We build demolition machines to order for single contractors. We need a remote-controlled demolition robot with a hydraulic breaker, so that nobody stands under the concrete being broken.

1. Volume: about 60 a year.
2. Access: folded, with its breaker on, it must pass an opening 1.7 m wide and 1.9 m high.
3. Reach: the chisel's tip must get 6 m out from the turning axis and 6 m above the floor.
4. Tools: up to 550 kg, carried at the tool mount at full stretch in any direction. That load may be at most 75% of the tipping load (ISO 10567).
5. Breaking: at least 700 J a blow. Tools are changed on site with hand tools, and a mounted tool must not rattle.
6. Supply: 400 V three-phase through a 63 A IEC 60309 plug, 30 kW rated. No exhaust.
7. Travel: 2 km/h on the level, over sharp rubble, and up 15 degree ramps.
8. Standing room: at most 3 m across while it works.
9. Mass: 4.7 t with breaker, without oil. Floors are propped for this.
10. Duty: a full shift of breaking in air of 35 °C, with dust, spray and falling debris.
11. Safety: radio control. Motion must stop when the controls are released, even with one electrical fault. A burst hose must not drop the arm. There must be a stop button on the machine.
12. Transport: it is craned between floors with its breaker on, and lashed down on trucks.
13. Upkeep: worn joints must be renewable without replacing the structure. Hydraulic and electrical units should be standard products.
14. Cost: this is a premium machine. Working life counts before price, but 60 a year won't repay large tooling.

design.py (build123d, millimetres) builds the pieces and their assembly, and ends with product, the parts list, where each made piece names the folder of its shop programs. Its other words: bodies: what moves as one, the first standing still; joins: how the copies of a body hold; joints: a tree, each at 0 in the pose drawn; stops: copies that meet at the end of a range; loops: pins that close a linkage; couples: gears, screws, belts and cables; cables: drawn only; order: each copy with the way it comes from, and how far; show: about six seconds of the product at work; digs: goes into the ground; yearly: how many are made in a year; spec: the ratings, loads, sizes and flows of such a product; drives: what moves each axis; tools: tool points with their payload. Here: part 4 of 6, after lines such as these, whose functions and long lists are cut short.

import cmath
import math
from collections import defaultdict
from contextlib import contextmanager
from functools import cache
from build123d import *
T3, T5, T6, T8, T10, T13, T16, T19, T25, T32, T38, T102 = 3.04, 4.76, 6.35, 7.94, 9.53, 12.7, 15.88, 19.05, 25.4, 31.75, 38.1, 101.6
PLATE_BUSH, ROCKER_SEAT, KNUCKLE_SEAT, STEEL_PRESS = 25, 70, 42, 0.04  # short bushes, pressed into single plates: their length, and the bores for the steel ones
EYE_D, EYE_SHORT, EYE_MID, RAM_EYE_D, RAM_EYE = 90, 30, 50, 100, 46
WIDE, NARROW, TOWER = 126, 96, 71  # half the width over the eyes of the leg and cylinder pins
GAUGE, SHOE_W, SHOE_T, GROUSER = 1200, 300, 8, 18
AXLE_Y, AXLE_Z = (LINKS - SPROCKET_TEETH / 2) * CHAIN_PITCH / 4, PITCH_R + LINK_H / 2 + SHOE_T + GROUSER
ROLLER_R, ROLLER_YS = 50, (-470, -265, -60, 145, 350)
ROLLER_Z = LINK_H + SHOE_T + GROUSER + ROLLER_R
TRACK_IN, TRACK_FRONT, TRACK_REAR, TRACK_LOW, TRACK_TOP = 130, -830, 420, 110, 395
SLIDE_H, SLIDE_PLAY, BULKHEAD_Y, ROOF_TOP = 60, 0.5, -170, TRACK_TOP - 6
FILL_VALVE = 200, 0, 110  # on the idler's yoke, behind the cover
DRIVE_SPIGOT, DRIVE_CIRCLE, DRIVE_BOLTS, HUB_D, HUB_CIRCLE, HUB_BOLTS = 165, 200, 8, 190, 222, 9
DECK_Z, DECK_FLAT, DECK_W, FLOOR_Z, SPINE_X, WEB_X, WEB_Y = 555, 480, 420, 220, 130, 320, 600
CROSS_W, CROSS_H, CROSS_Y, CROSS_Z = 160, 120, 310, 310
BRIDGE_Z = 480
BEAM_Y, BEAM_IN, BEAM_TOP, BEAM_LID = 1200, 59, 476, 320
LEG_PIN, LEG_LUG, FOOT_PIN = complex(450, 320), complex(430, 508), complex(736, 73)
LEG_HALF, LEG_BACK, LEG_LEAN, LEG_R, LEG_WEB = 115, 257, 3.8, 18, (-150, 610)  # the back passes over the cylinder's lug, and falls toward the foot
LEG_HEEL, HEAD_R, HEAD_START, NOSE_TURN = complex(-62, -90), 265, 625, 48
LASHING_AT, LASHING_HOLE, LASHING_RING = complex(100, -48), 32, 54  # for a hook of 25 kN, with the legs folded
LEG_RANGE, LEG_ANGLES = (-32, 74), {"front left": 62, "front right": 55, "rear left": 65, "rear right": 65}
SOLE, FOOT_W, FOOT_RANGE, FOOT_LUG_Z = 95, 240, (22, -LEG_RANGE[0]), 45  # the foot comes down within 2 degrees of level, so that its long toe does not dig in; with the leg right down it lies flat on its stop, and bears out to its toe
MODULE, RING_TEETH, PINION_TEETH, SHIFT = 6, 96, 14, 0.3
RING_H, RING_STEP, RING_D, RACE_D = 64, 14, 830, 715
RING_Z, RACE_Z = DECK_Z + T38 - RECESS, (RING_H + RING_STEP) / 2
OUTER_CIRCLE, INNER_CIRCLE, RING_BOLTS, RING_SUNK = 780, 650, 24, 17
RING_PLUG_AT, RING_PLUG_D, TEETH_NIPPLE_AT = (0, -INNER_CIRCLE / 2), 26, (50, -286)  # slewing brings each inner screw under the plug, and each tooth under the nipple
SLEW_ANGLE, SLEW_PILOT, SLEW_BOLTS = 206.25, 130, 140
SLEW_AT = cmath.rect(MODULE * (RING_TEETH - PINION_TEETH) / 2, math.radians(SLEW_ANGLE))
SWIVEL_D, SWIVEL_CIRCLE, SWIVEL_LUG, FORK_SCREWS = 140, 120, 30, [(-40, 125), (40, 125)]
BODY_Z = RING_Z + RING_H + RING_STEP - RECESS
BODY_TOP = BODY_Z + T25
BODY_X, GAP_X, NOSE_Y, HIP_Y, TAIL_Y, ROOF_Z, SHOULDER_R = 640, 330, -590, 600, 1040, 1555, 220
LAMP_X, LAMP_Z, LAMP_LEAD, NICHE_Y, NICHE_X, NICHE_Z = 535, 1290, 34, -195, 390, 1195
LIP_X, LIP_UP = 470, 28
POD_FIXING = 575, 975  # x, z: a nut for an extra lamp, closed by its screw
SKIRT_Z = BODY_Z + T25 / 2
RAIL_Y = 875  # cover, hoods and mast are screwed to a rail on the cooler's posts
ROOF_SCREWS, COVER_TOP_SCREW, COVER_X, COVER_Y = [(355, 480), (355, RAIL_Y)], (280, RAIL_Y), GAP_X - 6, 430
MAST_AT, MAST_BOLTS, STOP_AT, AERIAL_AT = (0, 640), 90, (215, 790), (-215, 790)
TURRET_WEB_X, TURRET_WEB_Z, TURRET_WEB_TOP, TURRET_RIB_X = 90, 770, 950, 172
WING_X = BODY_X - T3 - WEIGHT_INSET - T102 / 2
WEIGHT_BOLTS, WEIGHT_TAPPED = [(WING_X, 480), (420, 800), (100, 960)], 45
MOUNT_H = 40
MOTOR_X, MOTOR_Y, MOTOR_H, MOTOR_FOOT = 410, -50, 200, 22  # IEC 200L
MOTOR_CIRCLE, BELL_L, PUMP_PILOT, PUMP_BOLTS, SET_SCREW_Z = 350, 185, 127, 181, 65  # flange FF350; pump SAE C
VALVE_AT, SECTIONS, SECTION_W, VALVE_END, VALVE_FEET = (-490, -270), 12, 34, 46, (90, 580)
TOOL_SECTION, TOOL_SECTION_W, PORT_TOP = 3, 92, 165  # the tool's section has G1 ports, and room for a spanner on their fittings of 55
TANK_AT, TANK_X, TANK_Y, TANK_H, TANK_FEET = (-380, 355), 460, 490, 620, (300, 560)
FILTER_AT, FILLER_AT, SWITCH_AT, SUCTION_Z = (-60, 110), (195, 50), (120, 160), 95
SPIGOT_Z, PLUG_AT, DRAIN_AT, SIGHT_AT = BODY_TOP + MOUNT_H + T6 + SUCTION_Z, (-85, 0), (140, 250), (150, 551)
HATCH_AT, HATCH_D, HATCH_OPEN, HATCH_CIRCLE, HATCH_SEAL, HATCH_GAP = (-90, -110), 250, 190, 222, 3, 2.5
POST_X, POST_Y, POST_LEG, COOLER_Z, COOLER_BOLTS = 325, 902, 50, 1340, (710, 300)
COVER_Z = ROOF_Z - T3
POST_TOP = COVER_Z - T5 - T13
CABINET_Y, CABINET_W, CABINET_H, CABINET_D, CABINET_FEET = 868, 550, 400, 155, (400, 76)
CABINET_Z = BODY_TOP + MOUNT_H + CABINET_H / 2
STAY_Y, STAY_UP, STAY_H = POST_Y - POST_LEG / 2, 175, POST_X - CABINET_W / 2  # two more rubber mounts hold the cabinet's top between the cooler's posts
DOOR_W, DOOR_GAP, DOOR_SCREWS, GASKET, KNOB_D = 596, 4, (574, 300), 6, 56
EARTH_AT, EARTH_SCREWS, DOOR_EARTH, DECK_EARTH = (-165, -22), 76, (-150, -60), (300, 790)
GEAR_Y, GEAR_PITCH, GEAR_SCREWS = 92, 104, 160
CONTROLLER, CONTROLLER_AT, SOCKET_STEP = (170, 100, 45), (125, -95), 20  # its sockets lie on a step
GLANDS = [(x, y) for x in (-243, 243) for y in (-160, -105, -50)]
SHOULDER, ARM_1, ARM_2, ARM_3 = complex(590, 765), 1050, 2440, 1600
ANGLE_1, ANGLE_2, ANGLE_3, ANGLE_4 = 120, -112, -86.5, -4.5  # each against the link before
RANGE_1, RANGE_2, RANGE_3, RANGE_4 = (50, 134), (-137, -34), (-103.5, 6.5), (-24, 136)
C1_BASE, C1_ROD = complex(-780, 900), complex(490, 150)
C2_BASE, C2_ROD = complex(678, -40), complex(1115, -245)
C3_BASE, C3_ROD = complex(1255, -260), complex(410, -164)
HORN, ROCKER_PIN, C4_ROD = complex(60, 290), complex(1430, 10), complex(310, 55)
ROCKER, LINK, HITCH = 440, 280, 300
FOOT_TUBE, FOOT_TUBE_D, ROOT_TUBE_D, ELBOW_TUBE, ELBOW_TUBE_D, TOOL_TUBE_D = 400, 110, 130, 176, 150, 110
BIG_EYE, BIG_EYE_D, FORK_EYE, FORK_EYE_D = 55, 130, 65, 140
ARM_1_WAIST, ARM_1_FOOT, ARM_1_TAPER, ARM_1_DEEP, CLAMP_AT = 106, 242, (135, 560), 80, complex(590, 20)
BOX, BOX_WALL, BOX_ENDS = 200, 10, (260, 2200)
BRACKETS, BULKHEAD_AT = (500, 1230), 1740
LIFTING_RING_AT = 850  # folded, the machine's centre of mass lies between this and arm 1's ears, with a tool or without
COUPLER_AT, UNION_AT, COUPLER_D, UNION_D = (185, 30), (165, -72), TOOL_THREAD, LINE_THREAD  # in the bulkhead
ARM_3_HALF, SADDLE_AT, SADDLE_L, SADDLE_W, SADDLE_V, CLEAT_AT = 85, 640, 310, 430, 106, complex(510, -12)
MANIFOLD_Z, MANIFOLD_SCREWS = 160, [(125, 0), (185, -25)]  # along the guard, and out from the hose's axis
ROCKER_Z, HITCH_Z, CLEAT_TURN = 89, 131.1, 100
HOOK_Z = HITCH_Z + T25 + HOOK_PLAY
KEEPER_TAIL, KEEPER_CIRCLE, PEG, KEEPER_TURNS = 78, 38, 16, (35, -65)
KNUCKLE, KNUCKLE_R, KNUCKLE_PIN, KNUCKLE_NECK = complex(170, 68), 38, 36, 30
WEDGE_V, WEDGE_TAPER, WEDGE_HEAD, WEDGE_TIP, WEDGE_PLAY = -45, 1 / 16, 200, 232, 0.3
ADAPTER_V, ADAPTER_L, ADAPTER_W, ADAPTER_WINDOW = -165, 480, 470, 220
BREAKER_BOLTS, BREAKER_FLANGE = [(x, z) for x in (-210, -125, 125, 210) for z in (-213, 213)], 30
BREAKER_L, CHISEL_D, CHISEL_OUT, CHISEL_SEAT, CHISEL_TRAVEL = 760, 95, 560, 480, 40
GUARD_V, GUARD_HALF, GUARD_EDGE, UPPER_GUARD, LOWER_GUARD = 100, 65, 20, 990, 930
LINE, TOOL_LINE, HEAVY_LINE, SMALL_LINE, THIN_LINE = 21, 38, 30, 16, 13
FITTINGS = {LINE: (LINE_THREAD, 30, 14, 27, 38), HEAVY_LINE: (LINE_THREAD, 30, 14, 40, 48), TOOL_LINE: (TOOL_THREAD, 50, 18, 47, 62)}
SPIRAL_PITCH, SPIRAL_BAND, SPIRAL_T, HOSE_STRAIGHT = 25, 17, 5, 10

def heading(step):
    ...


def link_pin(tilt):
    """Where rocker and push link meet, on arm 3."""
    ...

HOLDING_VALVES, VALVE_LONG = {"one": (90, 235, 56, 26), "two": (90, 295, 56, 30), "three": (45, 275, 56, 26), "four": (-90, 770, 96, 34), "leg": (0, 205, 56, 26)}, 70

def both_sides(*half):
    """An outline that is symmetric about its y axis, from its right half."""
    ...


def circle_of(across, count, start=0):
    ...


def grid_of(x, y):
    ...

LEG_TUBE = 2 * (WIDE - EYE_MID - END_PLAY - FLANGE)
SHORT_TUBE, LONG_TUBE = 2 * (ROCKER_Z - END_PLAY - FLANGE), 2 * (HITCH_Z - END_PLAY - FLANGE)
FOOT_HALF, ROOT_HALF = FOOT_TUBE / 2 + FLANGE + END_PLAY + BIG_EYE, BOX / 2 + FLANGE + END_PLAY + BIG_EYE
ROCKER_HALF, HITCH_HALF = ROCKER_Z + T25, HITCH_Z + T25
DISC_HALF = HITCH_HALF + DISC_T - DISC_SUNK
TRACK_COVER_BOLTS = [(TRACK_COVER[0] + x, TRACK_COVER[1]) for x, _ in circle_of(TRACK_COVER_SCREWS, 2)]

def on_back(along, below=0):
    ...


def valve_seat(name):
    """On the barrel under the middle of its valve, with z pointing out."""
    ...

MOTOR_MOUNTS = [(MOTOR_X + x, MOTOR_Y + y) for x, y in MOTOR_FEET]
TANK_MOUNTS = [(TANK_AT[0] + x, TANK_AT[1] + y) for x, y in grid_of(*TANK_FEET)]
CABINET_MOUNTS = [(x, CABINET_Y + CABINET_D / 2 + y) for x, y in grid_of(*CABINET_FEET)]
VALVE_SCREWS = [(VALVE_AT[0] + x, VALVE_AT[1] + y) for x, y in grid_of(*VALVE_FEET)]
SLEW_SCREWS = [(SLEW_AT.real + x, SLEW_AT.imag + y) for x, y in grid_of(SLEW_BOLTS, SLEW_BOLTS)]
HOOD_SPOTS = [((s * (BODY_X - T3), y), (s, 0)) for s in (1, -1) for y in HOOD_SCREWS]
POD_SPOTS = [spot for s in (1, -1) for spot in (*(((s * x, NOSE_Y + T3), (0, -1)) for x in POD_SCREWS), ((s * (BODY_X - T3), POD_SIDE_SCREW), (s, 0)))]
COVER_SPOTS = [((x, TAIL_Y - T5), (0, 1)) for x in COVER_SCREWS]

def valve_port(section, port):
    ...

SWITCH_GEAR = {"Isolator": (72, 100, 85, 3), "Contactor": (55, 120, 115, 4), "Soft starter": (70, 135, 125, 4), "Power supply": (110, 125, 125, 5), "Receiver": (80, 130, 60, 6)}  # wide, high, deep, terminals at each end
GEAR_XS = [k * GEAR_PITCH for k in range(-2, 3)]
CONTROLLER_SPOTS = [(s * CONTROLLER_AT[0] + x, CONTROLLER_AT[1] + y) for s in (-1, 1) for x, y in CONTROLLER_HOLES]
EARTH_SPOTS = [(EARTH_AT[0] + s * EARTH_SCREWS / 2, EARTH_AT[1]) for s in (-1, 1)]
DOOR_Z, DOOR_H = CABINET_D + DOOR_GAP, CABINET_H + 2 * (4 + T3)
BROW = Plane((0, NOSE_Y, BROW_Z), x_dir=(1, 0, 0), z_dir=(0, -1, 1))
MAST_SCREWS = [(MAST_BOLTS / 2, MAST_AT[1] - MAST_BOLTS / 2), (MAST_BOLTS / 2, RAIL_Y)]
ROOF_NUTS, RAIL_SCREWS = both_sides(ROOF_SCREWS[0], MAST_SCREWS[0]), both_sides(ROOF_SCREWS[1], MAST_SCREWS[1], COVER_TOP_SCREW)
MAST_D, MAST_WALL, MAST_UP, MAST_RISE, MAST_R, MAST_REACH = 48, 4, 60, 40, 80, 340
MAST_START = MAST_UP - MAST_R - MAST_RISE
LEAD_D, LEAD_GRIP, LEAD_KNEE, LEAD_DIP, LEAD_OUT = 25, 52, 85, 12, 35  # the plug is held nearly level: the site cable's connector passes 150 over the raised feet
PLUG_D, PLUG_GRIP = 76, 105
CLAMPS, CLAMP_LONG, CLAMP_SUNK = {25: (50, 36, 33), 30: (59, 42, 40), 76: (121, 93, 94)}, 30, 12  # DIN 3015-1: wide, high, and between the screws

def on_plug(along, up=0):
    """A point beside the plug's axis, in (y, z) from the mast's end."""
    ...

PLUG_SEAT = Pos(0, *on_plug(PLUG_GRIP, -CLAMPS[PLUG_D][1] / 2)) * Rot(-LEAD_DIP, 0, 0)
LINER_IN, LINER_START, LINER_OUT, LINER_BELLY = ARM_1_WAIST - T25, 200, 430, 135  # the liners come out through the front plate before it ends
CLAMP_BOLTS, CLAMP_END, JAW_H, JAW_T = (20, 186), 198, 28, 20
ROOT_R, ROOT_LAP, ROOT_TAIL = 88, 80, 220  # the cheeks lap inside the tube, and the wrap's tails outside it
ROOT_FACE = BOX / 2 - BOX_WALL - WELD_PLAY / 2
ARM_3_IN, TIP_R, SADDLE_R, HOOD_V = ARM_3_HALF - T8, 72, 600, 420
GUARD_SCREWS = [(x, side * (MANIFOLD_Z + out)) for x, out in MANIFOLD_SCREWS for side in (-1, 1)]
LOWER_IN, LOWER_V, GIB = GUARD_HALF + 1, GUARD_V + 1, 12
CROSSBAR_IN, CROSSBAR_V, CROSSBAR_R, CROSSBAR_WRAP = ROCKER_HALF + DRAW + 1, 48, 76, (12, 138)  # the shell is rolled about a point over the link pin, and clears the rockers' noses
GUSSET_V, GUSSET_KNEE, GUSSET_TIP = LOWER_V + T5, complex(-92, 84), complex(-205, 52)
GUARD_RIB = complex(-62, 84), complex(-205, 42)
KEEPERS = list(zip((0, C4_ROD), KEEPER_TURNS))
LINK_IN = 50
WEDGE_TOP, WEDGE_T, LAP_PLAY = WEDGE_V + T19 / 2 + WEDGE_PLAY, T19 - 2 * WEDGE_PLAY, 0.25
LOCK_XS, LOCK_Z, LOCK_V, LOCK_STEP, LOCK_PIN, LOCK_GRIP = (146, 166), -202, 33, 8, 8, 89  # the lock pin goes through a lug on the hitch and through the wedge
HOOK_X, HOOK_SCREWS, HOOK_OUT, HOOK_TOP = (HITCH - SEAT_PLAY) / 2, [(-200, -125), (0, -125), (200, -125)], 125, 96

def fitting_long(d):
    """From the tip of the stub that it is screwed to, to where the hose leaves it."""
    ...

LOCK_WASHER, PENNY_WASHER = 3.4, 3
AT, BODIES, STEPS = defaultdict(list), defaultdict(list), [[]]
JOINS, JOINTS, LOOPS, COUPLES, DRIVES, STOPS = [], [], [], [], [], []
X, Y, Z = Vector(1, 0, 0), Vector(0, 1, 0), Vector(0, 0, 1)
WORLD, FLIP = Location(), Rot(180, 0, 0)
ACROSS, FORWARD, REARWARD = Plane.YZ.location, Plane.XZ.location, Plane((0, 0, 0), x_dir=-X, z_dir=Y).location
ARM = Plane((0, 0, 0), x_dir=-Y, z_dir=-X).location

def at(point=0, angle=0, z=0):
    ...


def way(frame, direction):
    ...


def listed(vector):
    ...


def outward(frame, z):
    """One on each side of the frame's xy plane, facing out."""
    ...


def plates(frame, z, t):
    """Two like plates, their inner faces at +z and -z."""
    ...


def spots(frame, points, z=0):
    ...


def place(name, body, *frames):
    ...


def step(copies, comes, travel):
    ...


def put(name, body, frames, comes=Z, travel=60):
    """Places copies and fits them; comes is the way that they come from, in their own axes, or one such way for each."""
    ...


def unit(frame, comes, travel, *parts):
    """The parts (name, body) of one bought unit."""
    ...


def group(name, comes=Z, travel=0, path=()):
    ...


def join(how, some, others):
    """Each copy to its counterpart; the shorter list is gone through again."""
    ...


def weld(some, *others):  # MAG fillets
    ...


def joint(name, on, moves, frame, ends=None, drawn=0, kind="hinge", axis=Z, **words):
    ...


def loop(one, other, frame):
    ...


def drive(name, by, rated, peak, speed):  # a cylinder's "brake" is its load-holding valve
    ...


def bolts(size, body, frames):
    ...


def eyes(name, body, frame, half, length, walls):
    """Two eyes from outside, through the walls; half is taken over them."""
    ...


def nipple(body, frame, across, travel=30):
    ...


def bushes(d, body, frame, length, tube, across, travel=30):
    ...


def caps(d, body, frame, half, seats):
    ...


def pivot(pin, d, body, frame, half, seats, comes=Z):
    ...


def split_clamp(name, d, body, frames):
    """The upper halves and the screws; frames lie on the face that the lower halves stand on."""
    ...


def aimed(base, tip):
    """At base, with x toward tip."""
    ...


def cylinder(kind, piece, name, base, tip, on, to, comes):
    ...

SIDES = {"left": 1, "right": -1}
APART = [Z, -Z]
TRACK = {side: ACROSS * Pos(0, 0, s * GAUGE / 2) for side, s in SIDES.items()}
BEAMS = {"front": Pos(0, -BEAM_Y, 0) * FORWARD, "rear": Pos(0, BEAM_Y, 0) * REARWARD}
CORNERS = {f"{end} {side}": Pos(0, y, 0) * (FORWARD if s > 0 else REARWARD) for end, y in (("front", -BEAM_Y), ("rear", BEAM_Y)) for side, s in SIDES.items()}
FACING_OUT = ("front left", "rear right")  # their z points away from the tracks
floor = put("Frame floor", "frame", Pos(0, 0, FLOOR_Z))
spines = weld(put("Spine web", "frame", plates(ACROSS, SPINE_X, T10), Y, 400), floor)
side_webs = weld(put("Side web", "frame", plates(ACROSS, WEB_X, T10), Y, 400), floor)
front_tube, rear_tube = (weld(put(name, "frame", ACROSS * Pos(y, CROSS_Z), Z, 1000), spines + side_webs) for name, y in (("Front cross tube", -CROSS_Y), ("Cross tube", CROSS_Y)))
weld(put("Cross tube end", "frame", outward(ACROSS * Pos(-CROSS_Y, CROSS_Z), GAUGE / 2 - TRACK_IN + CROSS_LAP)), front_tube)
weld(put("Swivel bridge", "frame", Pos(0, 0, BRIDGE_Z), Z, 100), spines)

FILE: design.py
inner_cheeks = weld(put("Inner beam cheek", "frame", [beam * Pos(0, 0, -BEAM_IN - T13) for beam in BEAMS.values()]), floor, spines[:1], spines[1:])
deck = weld(put("Frame deck", "frame", WORLD, Z, 200), spines, side_webs)
weld(put("Ring seat", "frame", Pos(0, 0, DECK_Z)), deck)
lids = []
for name, z in (("Beam floor", FLOOR_Z), ("Beam lid", BEAM_TOP - T10)):
    lids += weld(put(name, "frame", [Pos(0, y, z) for y in (-BEAM_Y, BEAM_Y)], [-Y, Y]), inner_cheeks)
cheeks = weld(put("Beam cheek", "frame", [beam * Pos(0, 0, BEAM_IN) for beam in BEAMS.values()]), lids)
leg_tubes, beam_eyes = {}, {}
for corner, plane in CORNERS.items():
    pair = [(cheeks, inner_cheeks)[k]["rear" in corner] for k in (0, 1)]
    weld(put("Beam ramp", "frame", plane, Y, 100), pair)
    leg_tubes[corner] = weld(put("Leg tube", "frame", plane * at(LEG_PIN, -90), Z, 160), pair)
    beam_eyes[corner] = eyes("Beam eye", "frame", plane * at(LEG_LUG), TOWER, EYE_SHORT, pair if corner in FACING_OUT else pair[::-1])
for side, s in SIDES.items():
    inner, outer = plates(TRACK[side], TRACK_IN, T8)[::-s]
    inner = weld(put("Inner track side", "frame", inner, s * Z, 100), front_tube, rear_tube)
    webs = weld(put("Track web", "frame", [Pos(s * GAUGE / 2, -CROSS_Y + k * (CROSS_W + T19) / 2, AXLE_Z) * FORWARD for k in (-1, 1)], s * X, 100), inner, front_tube)
    plate = weld(put("Drive plate", "frame", TRACK[side] * Pos(AXLE_Y, AXLE_Z, -TRACK_IN if s > 0 else TRACK_IN - T32), s * Z, 100), inner)
    tie = weld(put("Track tie", "frame", Pos(s * GAUGE / 2 - TRACK_IN + T32 * (s > 0), TRACK_REAR - 10, AXLE_Z) * FORWARD, s * X, 100), plate)
    bulkhead = weld(put("Track bulkhead", "frame", Pos(s * GAUGE / 2, BULKHEAD_Y + T16, AXLE_Z) * FORWARD, s * X, 100), inner)
    roof = weld(put("Track roof", "frame", Pos(s * GAUGE / 2, 0, ROOF_TOP - T10), Z, 100), inner, bulkhead, webs)
    weld(put("Track side", "frame", outer, s * Z, 100), roof, bulkhead, tie, webs)
    weld(put("Track skid", "frame", Pos(s * GAUGE / 2, 0, ROOF_TOP), Z, 100), roof)

# Tracks
for side, s in SIDES.items():
    idler = TRACK[side] * Pos(-AXLE_Y, AXLE_Z)
    yoke = idler * (WORLD if s > 0 else FLIP)
    step(place("Idler yoke", "frame", yoke) + (wheel := place("Idler wheel", f"{side} idler", idler)), Vector(0, -1, 0), 170)
    joint(f"{side} idler", "frame", f"{side} idler", idler)
    bolts("Bolt M24x50", "frame", Pos(s * GAUGE / 2, BULKHEAD_Y + T16, AXLE_Z) * REARWARD)
    for k, y in enumerate(ROLLER_YS, 1):
        roller = TRACK[side] * Pos(y, ROLLER_Z)
        unit(roller, -Y, 120, ("Roller shaft", "frame"), ("Roller shell", f"{side} roller {k}"))
        joint(f"{side} roller {k}", "frame", f"{side} roller {k}", roller)
    bolts("Bolt M20x40", "frame", [f for y in ROLLER_YS for f in outward(TRACK[side] * Pos(y, ROLLER_Z), TRACK_IN + T8)])
    axle = TRACK[side] * Pos(AXLE_Y, AXLE_Z) * (WORLD if s > 0 else FLIP)
    motor = unit(axle, Z, 400, ("Travel motor", "frame"), ("Travel hub", f"{side} sprocket"))
    STEPS[-1].append({"put": place("Screw M12x50", "frame", *spots(axle * FLIP, circle_of(DRIVE_CIRCLE, DRIVE_BOLTS), TRACK_IN)), "path": [[-180 * s, 0, 0], [0, 0, -400]]})
    sprocket = put("Sprocket", f"{side} sprocket", axle, Z, 170)
    bolts("Screw M12x50", f"{side} sprocket", spots(axle, circle_of(HUB_CIRCLE, HUB_BOLTS), T25 / 2))
    STEPS[-1].append({"put": (track := place("Track", "frame", TRACK[side] * Pos(0, AXLE_Z))), "in_place": "wound"})  # laid round and closed by its master pin
    put("Grease nipple", "frame", yoke * Pos(*FILL_VALVE), Z, 50)
    put("Track cover", "frame", plates(TRACK[side], TRACK_IN + T8, T5)[s < 0], s * Z)
    bolts("Bolt M10x20", "frame", [outward(TRACK[side] * Pos(*spot), TRACK_IN + T8 + T5)[s < 0] for spot in TRACK_COVER_BOLTS])
    joint(f"{side} track", "frame", f"{side} sprocket", TRACK[side] * Pos(AXLE_Y, AXLE_Z))
    drive(f"{side} track", motor, 3500, 3700, 197)
    COUPLES.append({"follows": f"{side} idler", "drive": f"{side} track", "between": wheel + sprocket, "belt": track[0]})

# Legs
for corner, plane in CORNERS.items():
    leg, foot, frame = f"{corner} leg", f"{corner} foot", plane * at(LEG_PIN, LEG_ANGLES[corner])
    sole, outer = frame * at(FOOT_PIN, FOOT_RANGE[0]), corner in FACING_OUT
    bushes(50, "frame", plane * at(LEG_PIN, -90), LEG_TUBE, leg_tubes[corner], EYE_D)
    ram = cylinder("leg", "Leg cylinder", f"{corner} cylinder", plane * at(LEG_LUG), sole, "frame", leg, X)
    pivot("Short pin", 50, "frame", plane * at(LEG_LUG), TOWER, beam_eyes[corner])
    with group(leg, way(frame, X - 0.06 * Y), 900):
        halves, (near, far) = put("Leg half", leg, frame), plates(frame, LEG_HALF - T8 - T10, T10)
        liners = weld(put("Leg liner", leg, near, -Z, 130), halves)
        webs = weld(put("Leg belly", leg, frame, -Z, 130) + put("Leg nose", leg, frame, -Z, 130), halves, liners)
        with group(f"other half of the {leg}", way(frame, -Z), 130):
            halves += weld(put("Other leg half", leg, frame), halves, webs)
            liners += weld(put("Leg liner", leg, far, Z, 130), halves[1:], webs)
        root_eyes, foot_eyes = (weld(eyes("Leg eye", leg, frame * at(point), WIDE, EYE_MID, halves), liners) for point in (0, FOOT_PIN))
        top = on_back(LEG_WEB[0], LEG_R + T8)
        weld(put("Leg lip", leg, outward(frame * at(top, heading(LEG_HEEL - top)) * Pos(0, T8 / 2), LEG_HALF)), halves)
        weld(put("Lashing ring", leg, outward(frame * at(LASHING_AT), LEG_HALF)), halves)
    pivot("Long pin", 50, leg, frame, WIDE, root_eyes, Z if outer else -Z)
    with group(foot, way(sole, -Y), 200):
        plate = put("Foot plate", foot, sole)
        lugs = weld(put("Foot lug", foot, plates(sole, FOOT_LUG_Z, T25), Y), plate)
        join("press", put("Foot bush", foot, outward(sole, FOOT_LUG_Z + T25), Z, PLATE_BUSH + 5), lugs)
    pivot("Long pin", 50, leg, sole, WIDE, foot_eyes)
    joint(leg, "frame", leg, frame, LEG_RANGE, LEG_ANGLES[corner])
    joint(foot, leg, foot, sole, FOOT_RANGE, FOOT_RANGE[0], holds_by="load")
    STOPS += [{"joint": foot, "at": end - FOOT_RANGE[0], "between": [plate[0], halves[0]]} for end in FOOT_RANGE]
    drive(leg, ram, 19000, 26000, 25)  # 21 kNm, or 30 kN at the foot, as it meets the ground, and 10 folded; its valve holds 42 kN

# Slew ring, turret, swivel and slew drive
DECK = Pos(0, 0, BODY_TOP)
COOLER = Pos(0, POST_Y, COOLER_Z) * REARWARD
STAYS = ACROSS * Pos(STAY_Y, CABINET_Z + STAY_UP)
LINK_1 = ARM * at(SHOULDER, ANGLE_1)
ring = unit(Pos(0, 0, RING_Z), Z, 300, ("Inner ring", "frame"), ("Outer ring", "body"))
for turn in (0, 180):
    nipple("body", at(0, turn, RING_Z + RACE_Z), RING_D)
bolts("Screw M16x80", "frame", spots(WORLD, circle_of(INNER_CIRCLE, RING_BOLTS), RING_Z + RING_H - RING_SUNK))
with group("turret", Z, 800):
    deck = put("Turret deck", "body", Pos(0, 0, BODY_Z))
    webs = weld(put("Turret web", "body", plates(ACROSS, TURRET_WEB_X, T19), Y), deck)
    ribs = weld(put("Turret rib", "body", plates(ACROSS, TURRET_RIB_X, T25), Y), deck)
    tube = weld(put("Shoulder tube", "body", ARM * at(SHOULDER), Z, FOOT_TUBE + 10), webs, ribs)
    weld(put("Shoulder wrap", "body", ARM * at(SHOULDER), X + 0.7 * Y, 150), webs, ribs)
    base_eyes = eyes("Ram eye", "body", ARM * at(C1_BASE), WIDE, RAM_EYE, webs[::-1])
    posts = [DECK * Pos(POST_X, POST_Y, T6) * Rot(0, 0, -90), DECK * Pos(-POST_X, POST_Y, T6) * Rot(0, 0, 180)]
    feet = weld(put("Post foot", "body", posts), deck)
    posts = weld(put("Cooler post", "body", posts), feet)
    weld(put("Post rail", "body", Pos(0, 0, POST_TOP)), posts)
    weld(put("Small weld nut", "body", spots(COOLER * FLIP, grid_of(*COOLER_BOLTS), 5)), [posts[0]] * 2 + [posts[1]] * 2)
    weld(put("Weld nut", "body", outward(STAYS, POST_X + 5)), posts)
    bushes(70, "body", ARM * at(SHOULDER), FOOT_TUBE, tube, FOOT_TUBE_D)
    with group("counterweight", -Z, 100):
        weight = put("Counterweight", "body", Pos(0, 0, BODY_Z))
        sole = weld(put("Weight sole", "body", Pos(0, 0, BODY_Z - T102), -Z), weight)
        weld(put("Weight wing", "body", [Pos(s * WING_X, 0, BODY_Z) for s in SIDES.values()], -Y), weight, sole)
    bolts("Bolt M20x60", "body", spots(DECK, both_sides(*WEIGHT_BOLTS)))
bolts("Bolt M16x110", "body", spots(DECK, circle_of(OUTER_CIRCLE, RING_BOLTS, 7.5)))
for x, y in circle_of(OUTER_CIRCLE, RING_BOLTS, 7.5):
    clear, lane = Vector(x, y) * 1.25, math.copysign(RING_D / 2 + 60, x)
    round_wing = [(lane - clear.X, 0, 0), (0, -clear.Y - 64, 0), (lane, 0, 0)] if y > 0 else []  # the rear ones are passed in between the ring and the counterweight
    STEPS[-1].append({"put": place("Ring nut", "body", Pos(x, y, RING_Z + RING_STEP) * FLIP), "path": [listed(Vector(move)) for move in [(0, 0, -26), (x / 4, y / 4, 0), *round_wing]]})
put("Ring plug", "body", DECK * Pos(*RING_PLUG_AT), Z, 30)
put("Grease nipple", "body", DECK * Pos(*TEETH_NIPPLE_AT), Z, 30)
unit(Pos(0, 0, BRIDGE_Z + T13), Z, 500, ("Swivel stem", "frame"), ("Swivel barrel", "body"))
bolts("Screw M12x35", "frame", spots(Pos(0, 0, BRIDGE_Z) * FLIP, circle_of(SWIVEL_CIRCLE, 4, 45)))
put("Swivel fork", "body", DECK, Y, 60)
bolts("Screw M12x50", "body", spots(DECK, FORK_SCREWS, T25))
slew = place("Slew drive", "body", DECK * at(SLEW_AT)) + place("Slew pinion", "slew pinion", DECK * at(SLEW_AT, SLEW_ANGLE))
step(slew, Z, 400)
bolts("Screw M16x45", "body", spots(DECK, SLEW_SCREWS, 22))
joint("slew", "frame", "body", Pos(0, 0, RING_Z))
joint("slew pinion", "body", "slew pinion", DECK * at(SLEW_AT))
COUPLES.append({"follows": "slew pinion", "drive": "slew", "ratio": -RING_TEETH / PINION_TEETH, "between": [slew[1], ring[0]]})
drive("slew", slew, 10000, 12000, 20)

# Arm 1
LINK_2 = LINK_1 * at(ARM_1, ANGLE_2)
LINK_3 = LINK_2 * at(ARM_2, ANGLE_3)
LINK_4 = LINK_3 * at(ARM_3, ANGLE_4)
SIDEWAYS = [Rot(0, -90, 0), Rot(0, 90, 0)]  # x points out from the arm, to the right and to the left
ram = cylinder("one", "Cylinder one", "cylinder 1", ARM * at(C1_BASE), LINK_1 * at(C1_ROD), "body", "arm 1", Y)
pivot("Ram pin", 60, "body", ARM * at(C1_BASE), WIDE, base_eyes)
with group("arm 1", way(LINK_1, X), 700):
    back = put("Arm one back", "arm 1", LINK_1)
    liners = weld(put("Arm one liner", "arm 1", plates(LINK_1, LINER_IN, T25), APART), back)
    rib = weld(put("Arm one rib", "arm 1", LINK_1, -Y, 220), liners, back)
    weld(put("Arm one web", "arm 1", LINK_1, -Y, 180), liners, rib)
    front = weld(put("Arm one front", "arm 1", LINK_1, -Y, 220), liners, back)
    sides = [put(name, "arm 1", LINK_1, out, 200)[0] for name, out in zip(("Arm one side", "Other arm one side"), APART)]
    weld(sides, liners, back, front)
    doublers = weld(put("Arm one doubler", "arm 1", plates(LINK_1, ARM_1_WAIST + T13, T25), APART), sides)
    bosses = weld(put("Arm one boss", "arm 1", plates(LINK_1, ARM_1_FOOT - T38, T38), APART[::-1]), sides)
    lugs = weld(put("Arm one lug", "arm 1", plates(LINK_1, LINER_IN, T25), Y), back, sides)
    foot_eyes = weld(eyes("Big eye", "arm 1", LINK_1, FOOT_HALF, BIG_EYE, sides), bosses)
    top_eyes = weld(eyes("Big eye", "arm 1", LINK_1 * at(ARM_1), ROOT_HALF, BIG_EYE, sides), doublers)
    base_eyes = weld(eyes("Ram eye", "arm 1", LINK_1 * at(C2_BASE), WIDE, RAM_EYE, sides), liners)
    rod_eyes = eyes("Ram eye", "arm 1", LINK_1 * at(C1_ROD), WIDE, RAM_EYE, lugs)
    clamps = [LINK_1 * at(CLAMP_AT) * turn * Pos(ARM_1_WAIST + T13, 0) for turn in SIDEWAYS]
    weld(put("Clamp bed", "arm 1", clamps, X), sides)
    put("Clamp jaw", "arm 1", [clamp * FLIP for clamp in clamps], -Y)
    put("Clamp jaw", "arm 1", clamps, Y)
    bars = [clamp * Pos(0, JAW_H) * Rot(-90, 0, 0) for clamp in clamps]
    put("Clamp bar", "arm 1", bars)
    bolts("Bolt M8x80", "arm 1", [bar * Pos(x, 0, T10) for bar in bars for x in CLAMP_BOLTS])
pivot("Shoulder pin", 70, "arm 1", LINK_1, FOOT_HALF, foot_eyes)
pivot("Ram pin", 60, "arm 1", LINK_1 * at(C1_ROD), WIDE, rod_eyes)
joint("arm 1", "body", "arm 1", LINK_1, RANGE_1, ANGLE_1)
drive("arm 1", ram, 70000, 85000, 12)  # it lifts with 87 to 106 kNm, and 63 right back; a 550 kg tool asks 53

# Arm 2
ram = cylinder("two", "Cylinder two", "cylinder 2", LINK_1 * at(C2_BASE), LINK_2 * at(C2_ROD), "arm 1", "arm 2", X)
pivot("Ram pin", 60, "arm 1", LINK_1 * at(C2_BASE), WIDE, base_eyes)
with group("arm 2", way(LINK_2, Y), 450):
    box = put("Arm two tube", "arm 2", LINK_2)
    cheeks = weld(put("Root cheek", "arm 2", plates(LINK_2, ROOT_FACE - T13, T13), -X, ROOT_LAP + 20), box)
    tube = weld(put("Root tube", "arm 2", LINK_2 * at(0, 63), Z, 210), cheeks)
    weld(put("Root wrap", "arm 2", LINK_2, -X, 600), box, cheeks)
    weld(put("Lifting ring", "arm 2", LINK_2 * Pos(LIFTING_RING_AT, BOX / 2) * Rot(-90, 0, 0)), box)
    weld(put("Arm two end", "arm 2", LINK_2 * Pos(BOX_ENDS[1], 0) * Rot(0, 90, 0)), box)
    cheeks = weld(put("Arm two cheek", "arm 2", plates(LINK_2, BOX / 2, T16), APART), box)
    forks = weld(put("Fork plate", "arm 2", plates(LINK_2, BOX / 2, T25), APART), box)
    rod_eyes, base_eyes = (eyes("Ram eye", "arm 2", LINK_2 * at(point), WIDE, RAM_EYE, cheeks) for point in (C2_ROD, C3_BASE))
    fork_eyes = eyes("Fork eye", "arm 2", LINK_2 * at(ARM_2), HITCH_HALF, FORK_EYE, forks)
    weld(put("Hose bracket", "arm 2", [LINK_2 * at(x) * turn for x in BRACKETS for turn in SIDEWAYS], X), box)
    bulkheads = weld(put("Bulkhead plate", "arm 2", [LINK_2 * at(BULKHEAD_AT) * turn for turn in SIDEWAYS], X), box)
    weld(put("Coupling shield", "arm 2", LINK_2 * Pos(BULKHEAD_AT, BOX / 2) * Rot(-90, 0, 0)), box, bulkheads[1:])
    bushes(70, "arm 2", LINK_2 * at(0, 63), BOX, tube, ROOT_TUBE_D, 70)
    for kind, (across, up) in (("coupler", COUPLER_AT), ("union", UNION_AT)):
        faces = [outward(LINK_2 * Pos(BULKHEAD_AT, up, z) * Rot(0, 90, 0), T8 / 2) for z in (across, -across)]
        for (ahead, _), out in zip(faces, APART):
            STEPS[-1].append({"put": place(f"Bulkhead {kind}", "arm 2", ahead), "path": [listed(way(ahead, 55 * Z)), listed(way(LINK_2, 150 * out))]})
        put(f"{kind.title()} nut", "arm 2", [behind for _, behind in faces])
pivot("Root pin", 70, "arm 1", LINK_2, ROOT_HALF, top_eyes)
pivot("Ram pin", 60, "arm 2", LINK_2 * at(C2_ROD), WIDE, rod_eyes)
joint("arm 2", "arm 1", "arm 2", LINK_2, RANGE_2, ANGLE_2)
drive("arm 2", ram, 62000, 75000, 14)  # 82 kNm in mid-stroke, but 47 and 53 at the very ends; a 550 kg tool asks 42

# Arm 3
HOLLOW = complex(SADDLE_AT, SADDLE_V + SADDLE_R)
SADDLE = LINK_3 * at(HOLLOW, heading(ARM_3 - HOLLOW) + math.degrees(math.asin((SADDLE_R + TIP_R + 6) / abs(ARM_3 - HOLLOW)))) * Pos(20, -SADDLE_R) * Rot(-90, 0, 0)
ram = cylinder("three", "Cylinder three", "cylinder 3", LINK_2 * at(C3_BASE), LINK_3 * at(C3_ROD), "arm 2", "arm 3", -Y)
pivot("Ram pin", 60, "arm 2", LINK_2 * at(C3_BASE), WIDE, base_eyes)

with group("arm 3", way(LINK_3, Y), 400):
    sides = put("Arm three side", "arm 3", LINK_3 * Pos(0, 0, ARM_3_IN))
    inner = [put(name, "arm 3", LINK_3, -Z, 100)[0] for name in ("Arm three front", "Arm three back", "Arm three nose", "Horn cap")]
    sides += weld(put("Arm three side", "arm 3", LINK_3 * Pos(0, 0, -ARM_3_HALF), -Z), weld(inner, sides))
    seats = [("Elbow tube", LINK_3 * at(0, -125), ELBOW_TUBE, ELBOW_TUBE_D), ("Short tube", LINK_3 * at(ROCKER_PIN, -90), SHORT_TUBE, TOOL_TUBE_D), ("Long tube", LINK_3 * at(ARM_3), LONG_TUBE, TOOL_TUBE_D)]
    tubes = [weld(put(name, "arm 3", frame, Z, length + 10), sides) for name, frame, length, _ in seats]
    horn_eyes, rod_eyes = (eyes("Short eye", "arm 3", LINK_3 * at(point), NARROW, EYE_SHORT, sides) for point in (HORN, C3_ROD))
    weld(put("Hose cleat", "arm 3", outward(LINK_3 * at(CLEAT_AT, CLEAT_TURN - 90), ARM_3_HALF)), sides)
    cleats = [cleat * Pos(0, 0, T16) for cleat in AT["Hose cleat"]]
    put("Hose clamp", "arm 3", [cleat * Pos(0, 0, CLAMPS[30][1] / 2) * FLIP for cleat in cleats], -Z)
    split_clamp("Hose clamp", 30, "arm 3", cleats)
    weld(put("Coupling guard", "arm 3", SADDLE, Z, 220), sides)
    for tube, (_, frame, length, across) in zip(tubes, seats):
        bushes(60, "arm 3", frame, length, tube, across)
    put("Tool manifold", "arm 3", spots(SADDLE, [(0, -MANIFOLD_Z), (0, MANIFOLD_Z)]), -Z, 200)
    bolts("Bolt M10x25", "arm 3", spots(SADDLE, GUARD_SCREWS, T5))
pivot("Elbow pin", 60, "arm 2", LINK_3, HITCH_HALF, fork_eyes)
pivot("Middle pin", 50, "arm 3", LINK_3 * at(C3_ROD), NARROW, rod_eyes)
joint("arm 3", "arm 2", "arm 3", LINK_3, RANGE_3, ANGLE_3)
drive("arm 3", ram, 26000, 42000, 22)  # 26 kNm stretched, 75 at most; a 550 kg tool asks 15

# Cylinder 4, rocker, link and guards
ROCKERS = aimed(LINK_3 * at(ROCKER_PIN), LINK_3 * at(link_pin(ANGLE_4)))
PUSH_LINK = aimed(ROCKERS * at(ROCKER), LINK_4 * at(HITCH))
UPPER = aimed(LINK_3 * at(HORN), PUSH_LINK)
GUARD_SPAN = (PUSH_LINK.position - UPPER.position).length
LOWER = UPPER * Pos(GUARD_SPAN, 0)
ram = cylinder("four", "Cylinder four", "cylinder 4", UPPER, ROCKERS * at(C4_ROD), "arm 3", "rocker", X + 0.3 * Y)
with group("link", way(LINK_3, X), 200):
    web = put("Link web", "link", PUSH_LINK)
    sides = weld(put("Link side", "link", plates(PUSH_LINK, LINK_IN, T16), APART), web)
    under = weld(put("Link web", "link", PUSH_LINK * FLIP, Y), sides)
    seats = [("Short link tube", PUSH_LINK * at(0, 180), SHORT_TUBE), ("Long link tube", PUSH_LINK * at(LINK, -90), LONG_TUBE)]
    tubes = [weld(put(name, "link", frame, Z, length + 10), sides, web, under) for name, frame, length in seats]
    for tube, (_, frame, length) in zip(tubes, seats):
        bushes(60, "link", frame, length, tube, TOOL_TUBE_D)
keepers = [ROCKERS * at(pin, turn) for pin, turn in KEEPERS]
put("Rocker pin", "rocker", keepers, Z, 2 * ROCKER_HALF + 10)
rockers = []
for k, (side, out) in enumerate(zip(("right", "left"), APART)):
    with group(f"{side} rocker", way(ROCKERS, out), 60):
        rockers += put("Rocker", "rocker", plates(ROCKERS, ROCKER_Z, T25)[k])
        join("press", put("Rocker bush", "rocker", [outward(keeper, ROCKER_HALF)[k] for keeper in keepers], Z, PLATE_BUSH + 5), rockers[k:])
join("press", put("Peg", "rocker", [f for keeper in keepers for f in outward(keeper * Pos(KEEPER_TAIL, 0), ROCKER_HALF - 18)], Z, 30), rockers)
put("Keeper", "rocker", [f for keeper in keepers for f in outward(keeper, ROCKER_HALF)], Z, 30)
put("Keeper screw", "rocker", [s for keeper in keepers for f in outward(keeper, ROCKER_HALF + T13) for s in spots(f, circle_of(KEEPER_CIRCLE, 3))], Z, 40)
put("Link pin", "rocker", PUSH_LINK, Z, 2 * ROCKER_HALF + 10)
with group("guards", path=[way(UPPER, Vector(150, 19)), way(UPPER, 250 * Y)]):  # in under the horn's hood
    guard = put("Upper guard", "upper guard", UPPER)
    weld(put("Guard ear", "upper guard", plates(UPPER, GUARD_HALF - T5, T5), APART), guard)
    with group("lower guard", way(UPPER, X), 500):
        guard = put("Lower guard", "lower guard", LOWER)
        weld(put("Guard gib", "lower guard", [LOWER * Pos(-LOWER_GUARD, GUARD_EDGE - 1, z) * Rot(-90, 0, 0) for z in (LOWER_IN + T5, GIB - LOWER_IN - T5)], -Z), guard)
        gusset = weld(put("Guard gusset", "lower guard", LOWER, Y), guard)
        crossbar = weld(put("Guard crossbar", "lower guard", LOWER * Pos(0, CROSSBAR_V), X, 140), gusset)
        weld(put("Crossbar end", "lower guard", plates(LOWER, CROSSBAR_IN, T19), APART), crossbar, gusset)
        start, end = GUARD_RIB
        weld(put("Guard rib", "lower guard", [LOWER * Pos(start.real, GUSSET_V + T6, s * start.imag) * Rot(0, -s * heading(end - start), 0) for s in (1, -1)], Y), gusset)
caps(60, "rocker", PUSH_LINK, ROCKER_HALF, rockers)
pivot("Middle pin", 50, "arm 3", UPPER, NARROW, horn_eyes)
joint("rocker", "arm 3", "rocker", ROCKERS)
joint("link", "rocker", "link", PUSH_LINK)
joint("guard swing", "arm 3", "upper guard", UPPER)
joint("guard slide", "upper guard", "lower guard", UPPER, sorted(abs(link_pin(end) - HORN) for end in RANGE_4), GUARD_SPAN, "slide", X)
loop("lower guard", "rocker", PUSH_LINK)

# Hitch and breaker. The wedged hitch and its tool move as one body
ADAPTER = LINK_4 * at(HITCH / 2)
TOOL = ADAPTER * Pos(0, ADAPTER_V) * Rot(90, 0, 0) * Pos(0, 0, T25)
WEDGE = LINK_4 * Pos(0, WEDGE_V) * Rot(90, 0, 0)
LOCK = WEDGE * Pos(0, 0, WEDGE_V - LOCK_V)
KNUCKLES = outward(LINK_4 * at(KNUCKLE), HITCH_HALF + T25)
with group("hitch and tool", way(TOOL, Z), 280):
    plate = put("Adapter plate", "hitch", TOOL * Pos(0, 0, -T25))
    hooks = weld(put("Hook plate", "hitch", plates(ADAPTER, HOOK_Z, T32), Y), plate)
    weld(put("Hook cheek", "hitch", [f for turn in (0, 180) for f in outward(ADAPTER * at(0, turn) * Pos(HOOK_X, 0), HOOK_Z + T32)]), hooks)
    breaker = unit(TOOL, Z, 100, ("Breaker", "hitch"), ("Chisel", "chisel"))
    put("Lock washer", "hitch", spots(TOOL, BREAKER_BOLTS, BREAKER_FLANGE), Z, 30)
    bolts("Bolt M20x60", "hitch", spots(TOOL, BREAKER_BOLTS, BREAKER_FLANGE + LOCK_WASHER))
    with group("rear half of the hitch", path=[way(LINK_4, Vector(*move)) for move in ((45, 0), (24, 22), (7, 33), (0, 200))]):  # in under the hooks' lips
        bar = put("Hitch bar", "hitch", WEDGE)
        weld(put("Wedge guide", "hitch", plates(WEDGE, T19 / 2, T6), APART), bar)
        rears = weld(put("Hitch rear", "hitch", plates(LINK_4, HITCH_Z, T25), APART), bar)
        knuckles = weld(put("Knuckle plate", "hitch", plates(LINK_4, HITCH_HALF, T25), APART), rears)
        weld(put("Lock lug", "hitch", LOCK, -Y), knuckles[1:])
        rear_discs = weld(put("Hitch disc", "hitch", outward(LINK_4, HITCH_Z)), rears)
    front_discs = []
    for k, (side, out) in enumerate(zip(("right", "left"), APART)):
        with group(f"{side} front of the hitch", way(LINK_4, -out), 60):
            front = put("Hitch front", "hitch", plates(LINK_4, HITCH_Z - LAP_PLAY, T25)[k])
            front_discs += weld(put("Hitch disc", "hitch", outward(LINK_4 * at(HITCH), HITCH_Z - LAP_PLAY)[k]), front)
            join("press", put("Knuckle bush", "hitch", outward(LINK_4 * at(KNUCKLE), HITCH_HALF - LAP_PLAY)[k], Z, PLATE_BUSH + 5), front)
    put("Knuckle pin", "hitch", KNUCKLES, -Z)
    put("Penny washer", "hitch", KNUCKLES, Z, 30)
    bolts("Button screw M10x20", "hitch", [knuckle * Pos(0, 0, PENNY_WASHER) for knuckle in KNUCKLES])
    put("Wedge", "hitch", WEDGE, Y, WEDGE_HEAD + WEDGE_TIP)
    lock = LOCK * Pos(LOCK_XS[0], LOCK_Z) * FLIP
    pin = put("Wedge pin", "lock pin", lock, Z, LOCK_GRIP + 15)
    join("snap", put("Wedge pin ring", "lock pin", lock, X, 30), pin)
joint("lock pin", "hitch", "lock pin", lock, slack=True)  # it is loose in its holes, and captive between its head and its bail
for point, discs in ((0, rear_discs), (HITCH, front_discs)):
    pivot("Hitch pin", 60, "hitch", LINK_4 * at(point), DISC_HALF, discs)
joint("tool tilt", "arm 3", "hitch", LINK_4, RANGE_4, ANGLE_4)
loop("link", "hitch", LINK_4 * at(HITCH))
drive("tool tilt", ram, 18000, 22000, 40)  # 34 kNm curling and 21 back in mid-stroke, but 14 and 9 at the very ends; a 550 kg tool asks 3
joint("chisel", "hitch", "chisel", TOOL, (-CHISEL_TRAVEL, 0), 0, "slide")
DRIVES.append({"joint": "chisel", "by": breaker, "rated": 20000, "peak": 20000, "speed": 800, "brake": False})  # the piston's 800 J blow, as a force over the chisel's travel

# Power unit, valves and tank
MOTOR = Pos(MOTOR_X, MOTOR_Y, BODY_TOP + MOUNT_H + MOTOR_H) * FORWARD
PUMP, VALVES = MOTOR * Pos(0, 0, BELL_L), DECK * Pos(*VALVE_AT)
TANK = DECK * Pos(*TANK_AT, MOUNT_H + T6)
DRAIN, PLUG, SIGHT = TANK * Pos(0, -TANK_Y / 2) * FORWARD * Pos(*DRAIN_AT), TANK * Pos(*PLUG_AT, -T6) * FLIP, TANK * Rot(0, 0, 180) * Pos(TANK_X / 2, *SIGHT_AT) * Rot(0, 90, 0)
LID = TANK * Pos(0, 0, TANK_H + T13)
put("Large mount", "body", spots(DECK, MOTOR_MOUNTS + TANK_MOUNTS), Z, 40)
put("Small mount", "body", spots(DECK, CABINET_MOUNTS), Z, 40)
put("Stay mount", "body", outward(STAYS, -POST_X), Z, 40)
with group("power unit", Z + 0.1 * X, 900):
    motor = unit(MOTOR, Z, 60, ("Motor stator", "body"), ("Motor rotor", "rotor"))
    put("Coupling", "rotor", MOTOR, Z, 90)
    put("Set screw", "rotor", MOTOR * Pos(47.5, 0, SET_SCREW_Z) * Rot(0, 90, 0), Z, 30)
    put("Bell housing", "body", MOTOR, Z, 200)
    bolts("Bolt M16x40", "body", spots(MOTOR, circle_of(MOTOR_CIRCLE, 4, 45), 20))
    unit(PUMP, Z, 80, ("Pump case", "body"), ("Pump shaft", "rotor"))
    bolts("Bolt M16x40", "body", spots(PUMP, circle_of(PUMP_BOLTS, 2), 20))
for x, y in MOTOR_MOUNTS:
    STEPS[-1].append({"put": place("Bolt M16x40", "body", DECK * Pos(x, y, MOUNT_H + MOTOR_FOOT)), "path": [[0, 0, 45], [0, math.copysign(45, y - MOTOR_Y - 300), 0], [math.copysign(60, x - MOTOR_X), 0, 0]]})
joint("motor", "body", "rotor", MOTOR)
DRIVES.append({"joint": "motor", "by": motor, "rated": 195, "peak": 500, "speed": 8820, "brake": False})
put("Valve bank", "body", VALVES, Z, 500)
bolts("Screw M12x35", "body", spots(DECK, VALVE_SCREWS, 15))
with group("tank", Z, 900):
    floor = put("Tank floor", "body", TANK * Pos(0, 0, -T6))
    walls = weld(put("Tank suction wall", "body", TANK), floor)
    weld(put("Suction spigot", "body", TANK * Pos(TANK_X / 2, 0, SUCTION_Z) * Rot(0, 90, 0)), walls)
    walls += weld(put("Tank wall", "body", TANK * Rot(0, 0, 180), Vector(1, -1, 0)), floor, walls)
    weld(put("Tank socket", "body", [DRAIN, SIGHT, PLUG]), walls + floor)
    weld(put("Tank lid", "body", LID * Pos(0, 0, -T13)), walls)
    put("Hatch gasket", "body", LID * Pos(*HATCH_AT))
    put("Tank hatch", "body", LID * Pos(*HATCH_AT, HATCH_GAP))
    bolts("Bolt M8x20", "body", spots(LID * Pos(*HATCH_AT), circle_of(HATCH_CIRCLE, 8), HATCH_GAP + T6))
    put("Return filter", "body", LID * Pos(*FILTER_AT), Z, 320)
    bolts("Bolt M10x25", "body", spots(LID * Pos(*FILTER_AT), circle_of(150, 2), 12))
    for name, frame in (("Drain plug", PLUG), ("Drain block", DRAIN), ("Sight glass", SIGHT)):
        put(name, "body", frame * Pos(0, 0, 10), Z, 30)
    put("Breather", "body", LID * Pos(*FILLER_AT), Z, 30)
    put("Level switch", "body", LID * Pos(*SWITCH_AT), Z, 280)
bolts("Bolt M16x30", "body", spots(DECK, TANK_MOUNTS, MOUNT_H + T6))

# Cabinet and cooler
CABINET = Pos(0, CABINET_Y, CABINET_Z) * REARWARD
GEAR = dict(zip(SWITCH_GEAR, spots(CABINET, [(x, GEAR_Y) for x in GEAR_XS])))
CONTROLLERS = spots(CABINET, both_sides(CONTROLLER_AT))
with group("cabinet", Y, 300):
    shell = put("Cabinet shell", "body", CABINET)
    weld(put("Mounting plate", "body", CABINET, Z, 170), shell)
    ends = weld(put("Cabinet end", "body", plates(CABINET * Rot(0, -90, 0), CABINET_W / 2 - T3, T3), APART), shell)
    weld(put("Door lug", "body", [CABINET * Pos(0, s * DOOR_SCREWS[1] / 2, DOOR_Z) * Rot(0, 0, turn) for s in (-1, 1) for turn in (180, 0)], X), ends)
    put("Gland", "body", spots(CABINET * Pos(0, 0, -T8 - T3) * Rot(0, 180, 0), GLANDS), Z, 30)
    put("Gland nut", "body", spots(CABINET, GLANDS, -T8), Z, 180)
    put("Earth bar", "body", CABINET * Pos(*EARTH_AT), Z, 170)
    for name, frame in GEAR.items():
        put(name, "body", frame, Z, 170)
    put("Valve controller", "body", CONTROLLERS, Z, 170)
    bolts("Screw M5x10", "body", [f for frame in GEAR.values() for f in spots(frame, [(0, -GEAR_SCREWS / 2), (0, GEAR_SCREWS / 2)], 4)] + spots(CABINET, EARTH_SPOTS + CONTROLLER_SPOTS, 4))
bolts("Bolt M10x25", "body", spots(DECK, CABINET_MOUNTS, MOUNT_H + T3))
bolts("Bolt M10x20", "body", outward(STAYS, T3 - CABINET_W / 2))
bolts("Bolt M10x20", "body", DECK * Pos(*DECK_EARTH))  # on the earth strap's lug, which is left out
with group("door", Y, 60):
    door = put("Cabinet door", "body", CABINET)
    weld(put("Weld stud", "body", CABINET * Pos(*DOOR_EARTH, DOOR_Z) * FLIP), door)
    join("glue", put("Door gasket", "body", CABINET * Pos(0, 0, DOOR_Z), -Z), door)
bolts("Button screw M6x12", "body", spots(CABINET, grid_of(*DOOR_SCREWS), DOOR_Z + T3))
fan = unit(COOLER, Z, 260, ("Oil cooler", "body"), ("Cooler fan", "fan"))
bolts("Button screw M8x16", "body", spots(COOLER, grid_of(*COOLER_BOLTS), 4))
joint("fan", "body", "fan", COOLER)
DRIVES.append({"joint": "fan", "by": fan, "rated": 1.3, "peak": 2, "speed": 21600, "brake": False})


# Pods, rear cover and hoods
def skirt_screws(places, t):
    bolts("Button screw M10x20", "body", [Plane((x + t * i, y + t * j, SKIRT_Z), z_dir=(i, j, 0)).location for (x, y), (i, j) in places])


ROOF = Pos(0, 0, COVER_Z)
MAST = ROOF * Pos(*MAST_AT)
MAST_END = MAST * Pos(0, MAST_R + MAST_REACH, MAST_UP)
for side, s in SIDES.items():
    with group(f"{side} pod", Vector(s, -1, 0), 200):
        pod = put(f"{side.title()} pod", "body", WORLD)
        fixing = Pos(s * POD_FIXING[0], NOSE_Y, POD_FIXING[1]) * FORWARD
        weld(put("Weld nut", "body", [BROW.location * Pos(s * LIP_X, LIP_UP, -2 * T3) * FLIP, fixing * Pos(0, 0, -T3) * FLIP]), pod)
        bolts("Button screw M10x20", "body", fixing)
skirt_screws(POD_SPOTS, T3)
with group("rear cover", path=[5 * Z, 25 * Y, 950 * Z]):  # over the isolator's handle
    cover = put("Rear cover", "body", WORLD)
    weld(put("Small weld nut", "body", [f * FLIP for f in spots(ROOF, ROOF_NUTS, -T5)]), cover)
    weld(put("Cover rib", "body", plates(ACROSS, COVER_X - 2 - T5, T5), -X), cover)
    join("glue", put("Duct seal", "body", Pos(0, TAIL_Y - T5, COOLER_Z) * REARWARD, -Z), cover)
    put("Stop button", "body", ROOF * Pos(*STOP_AT))
    put("Stop contacts", "body", ROOF * Pos(*STOP_AT), -Z)
    put("Aerial", "body", ROOF * Pos(*AERIAL_AT))
    put("Aerial nut", "body", ROOF * Pos(*AERIAL_AT, -T5) * FLIP)
    with group("cable mast", Z, 100):
        foot = put("Mast foot", "body", MAST)
        mast = weld(put("Cable mast", "body", MAST, Z, 80), foot)
        weld(put("Mast saddle", "body", ROOF * Pos(0, RAIL_Y) * FORWARD, -Z, 220), foot, mast)
        weld(put("Lead tab", "body", MAST_END, Y, 100), mast)
        join("press", put("Lead grommet", "body", MAST * Pos(0, 0, MAST_START) * FLIP), mast)
    bolts("Button screw M8x20", "body", spots(ROOF, both_sides(MAST_SCREWS[0]), T8))
skirt_screws(COVER_SPOTS, T5)
bolts("Button screw M8x16", "body", spots(ROOF, both_sides(COVER_TOP_SCREW)))
bolts("Button screw M8x25", "body", spots(ROOF, both_sides(MAST_SCREWS[1]), T8))
grommet = join("press", put("Lead grommet", "body", MAST_END * REARWARD), mast)
SEATS = [("Lead clamp", LEAD_D, MAST_END * Pos(0, LEAD_GRIP, -CLAMPS[LEAD_D][1] / 2)), ("Plug clamp", PLUG_D, MAST_END * PLUG_SEAT)]
for name, d, seat in SEATS:
    put(name, "body", seat * Pos(0, 0, CLAMPS[d][1] / 2) * FLIP, -Z)
lead = place("Supply lead", "body", MAST_END)
step(lead + place("Supply plug", "body", MAST_END * Pos(0, *on_plug(0)) * Rot(90 - LEAD_DIP, 0, 0)), Y, 130)
join("press", lead, grommet)
for name, d, seat in SEATS:
    split_clamp(name, d, "body", [seat])
LAMPS = [Pos(s * LAMP_X, NICHE_Y, LAMP_Z) * FORWARD for s in SIDES.values()]
for (side, s), lamp in zip(SIDES.items(), LAMPS):
    with group(f"{side} hood", Z, 1000):
        hood = put(f"{side.title()} hood", "body", WORLD)
        front = weld(put(f"{side.title()} hood front", "body", WORLD, -s * X, 320), hood)
        weld(put(f"{side.title()} hood tail", "body", WORLD, -s * X, 320), hood)
        weld(put("Hood strip", "body", Pos(s * (BODY_X + T3 / 2), 0, 0) * ACROSS, s * Z), hood)
        niche = weld(put(f"{side.title()} lamp niche", "body", WORLD, Y, 200), front)
        join("press", put("Lamp grommet", "body", lamp * Pos(0, -LAMP_LEAD), Z, 20), niche)
        unit(lamp, Z, 300, ("Lamp", "body"), ("Lamp lens", "body"))
        bolts("Button screw M10x20", "body", lamp * FLIP * Pos(0, 0, T3))
skirt_screws(HOOD_SPOTS, T3)
put("Penny washer", "body", spots(BROW.location, both_sides((LIP_X, LIP_UP))), Z, 30)
bolts("Button screw M10x20", "body", spots(BROW.location, both_sides((LIP_X, LIP_UP)), PENNY_WASHER))
bolts("Button screw M8x20", "body", spots(WORLD, both_sides(*ROOF_SCREWS), ROOF_Z))

# ---------------------------------------------------------------- hoses and cables

CABLES = []


def route(d, *runs, finish="black rubber", widest=10):
    """Each run is a body, a frame on it and the corners of the way in that frame, or a curve; from one run to the next the cable hangs free."""
    through = []
    for body, frame, *corners in runs:
        if isinstance(corners[0], Edge):
            count = round(corners[0].length / 70)
            through += [[body, listed((frame * Pos(corners[0] @ (k / count))).position), listed(way(frame, corners[0] % (k / count)))] for k in range(count + 1)]
            continue
        points = [(frame * Pos(*corner)).position for corner in corners]
        legs = [b - a for a, b in zip(points, points[1:])]
        turns = [0, *(math.tan(math.radians(a.get_angle(b)) / 2) for a, b in zip(legs, legs[1:])), 0]
        room = [leg.length / (a + b + 1e-9) for leg, a, b in zip(legs, turns, turns[1:])]
        backs = [0, *(turn * min(a, b, widest * d) for turn, a, b in zip(turns[1:], room, room[1:])), 0]
        for start, leg, a, b in zip(points, legs, backs, backs[1:]):
            for s in (a, leg.length - b) if leg.length - a - b > d else (a,) if b or not through else (leg.length,):
                if not through or (start + leg.normalized() * s - Vector(through[-1][1])).length > 1:
                    through.append([body, listed(start + leg.normalized() * s), listed(leg.normalized())])
    CABLES.append({"d": d, "finish": finish, "through": through})


def hose_end(d, body, stub, aside=0):
    """Screws a fitting to the tip of a stub, and gives it with the frame at which the hose leaves it. Under a guard it comes in from the side."""
    fitting = put({LINE: "Line fitting", HEAVY_LINE: "Heavy line fitting", TOOL_LINE: "Tool line fitting"}[d], body, stub, Z, FITTINGS[d][2] + 4)
    if aside:
        STEPS[-1][-1] = {"put": fitting, "path": [listed(way(stub, Z) * (FITTINGS[d][2] + 4)), listed(way(stub, X) * aside)]}
    return fitting, stub * Pos(0, 0, fitting_long(d))


def guarded(name, fitting, body, frame, stretch):
    """Winds a spiral guard on to a fitting and along its hose, and gives the hose's runs from there."""
    STEPS[-1].append({"put": join("clamp", place(name, body, frame), fitting), "in_place": "wound"})
    return (body, frame, *(tuple(stretch @ 0 - stretch % 0 * back) for back in (HOSE_STRAIGHT, 0))), (body, frame, stretch)


def port(section, side, high=0):
    """A work port of the valve bank, or a point above it."""
    x, y = valve_port(section, side)
    return VALVE_AT[0] + x, VALVE_AT[1] + y, BODY_TOP + PORT_TOP + high


def barrel(piece, copy=0):
    return AT[f"{piece} barrel"][copy]

def holding_valve(name):
    """Its axes, half its width and its height."""
    *_, wide, high = HOLDING_VALVES[name]
    return barrel(f"Cylinder {name}") * valve_seat(name), wide / 2, high
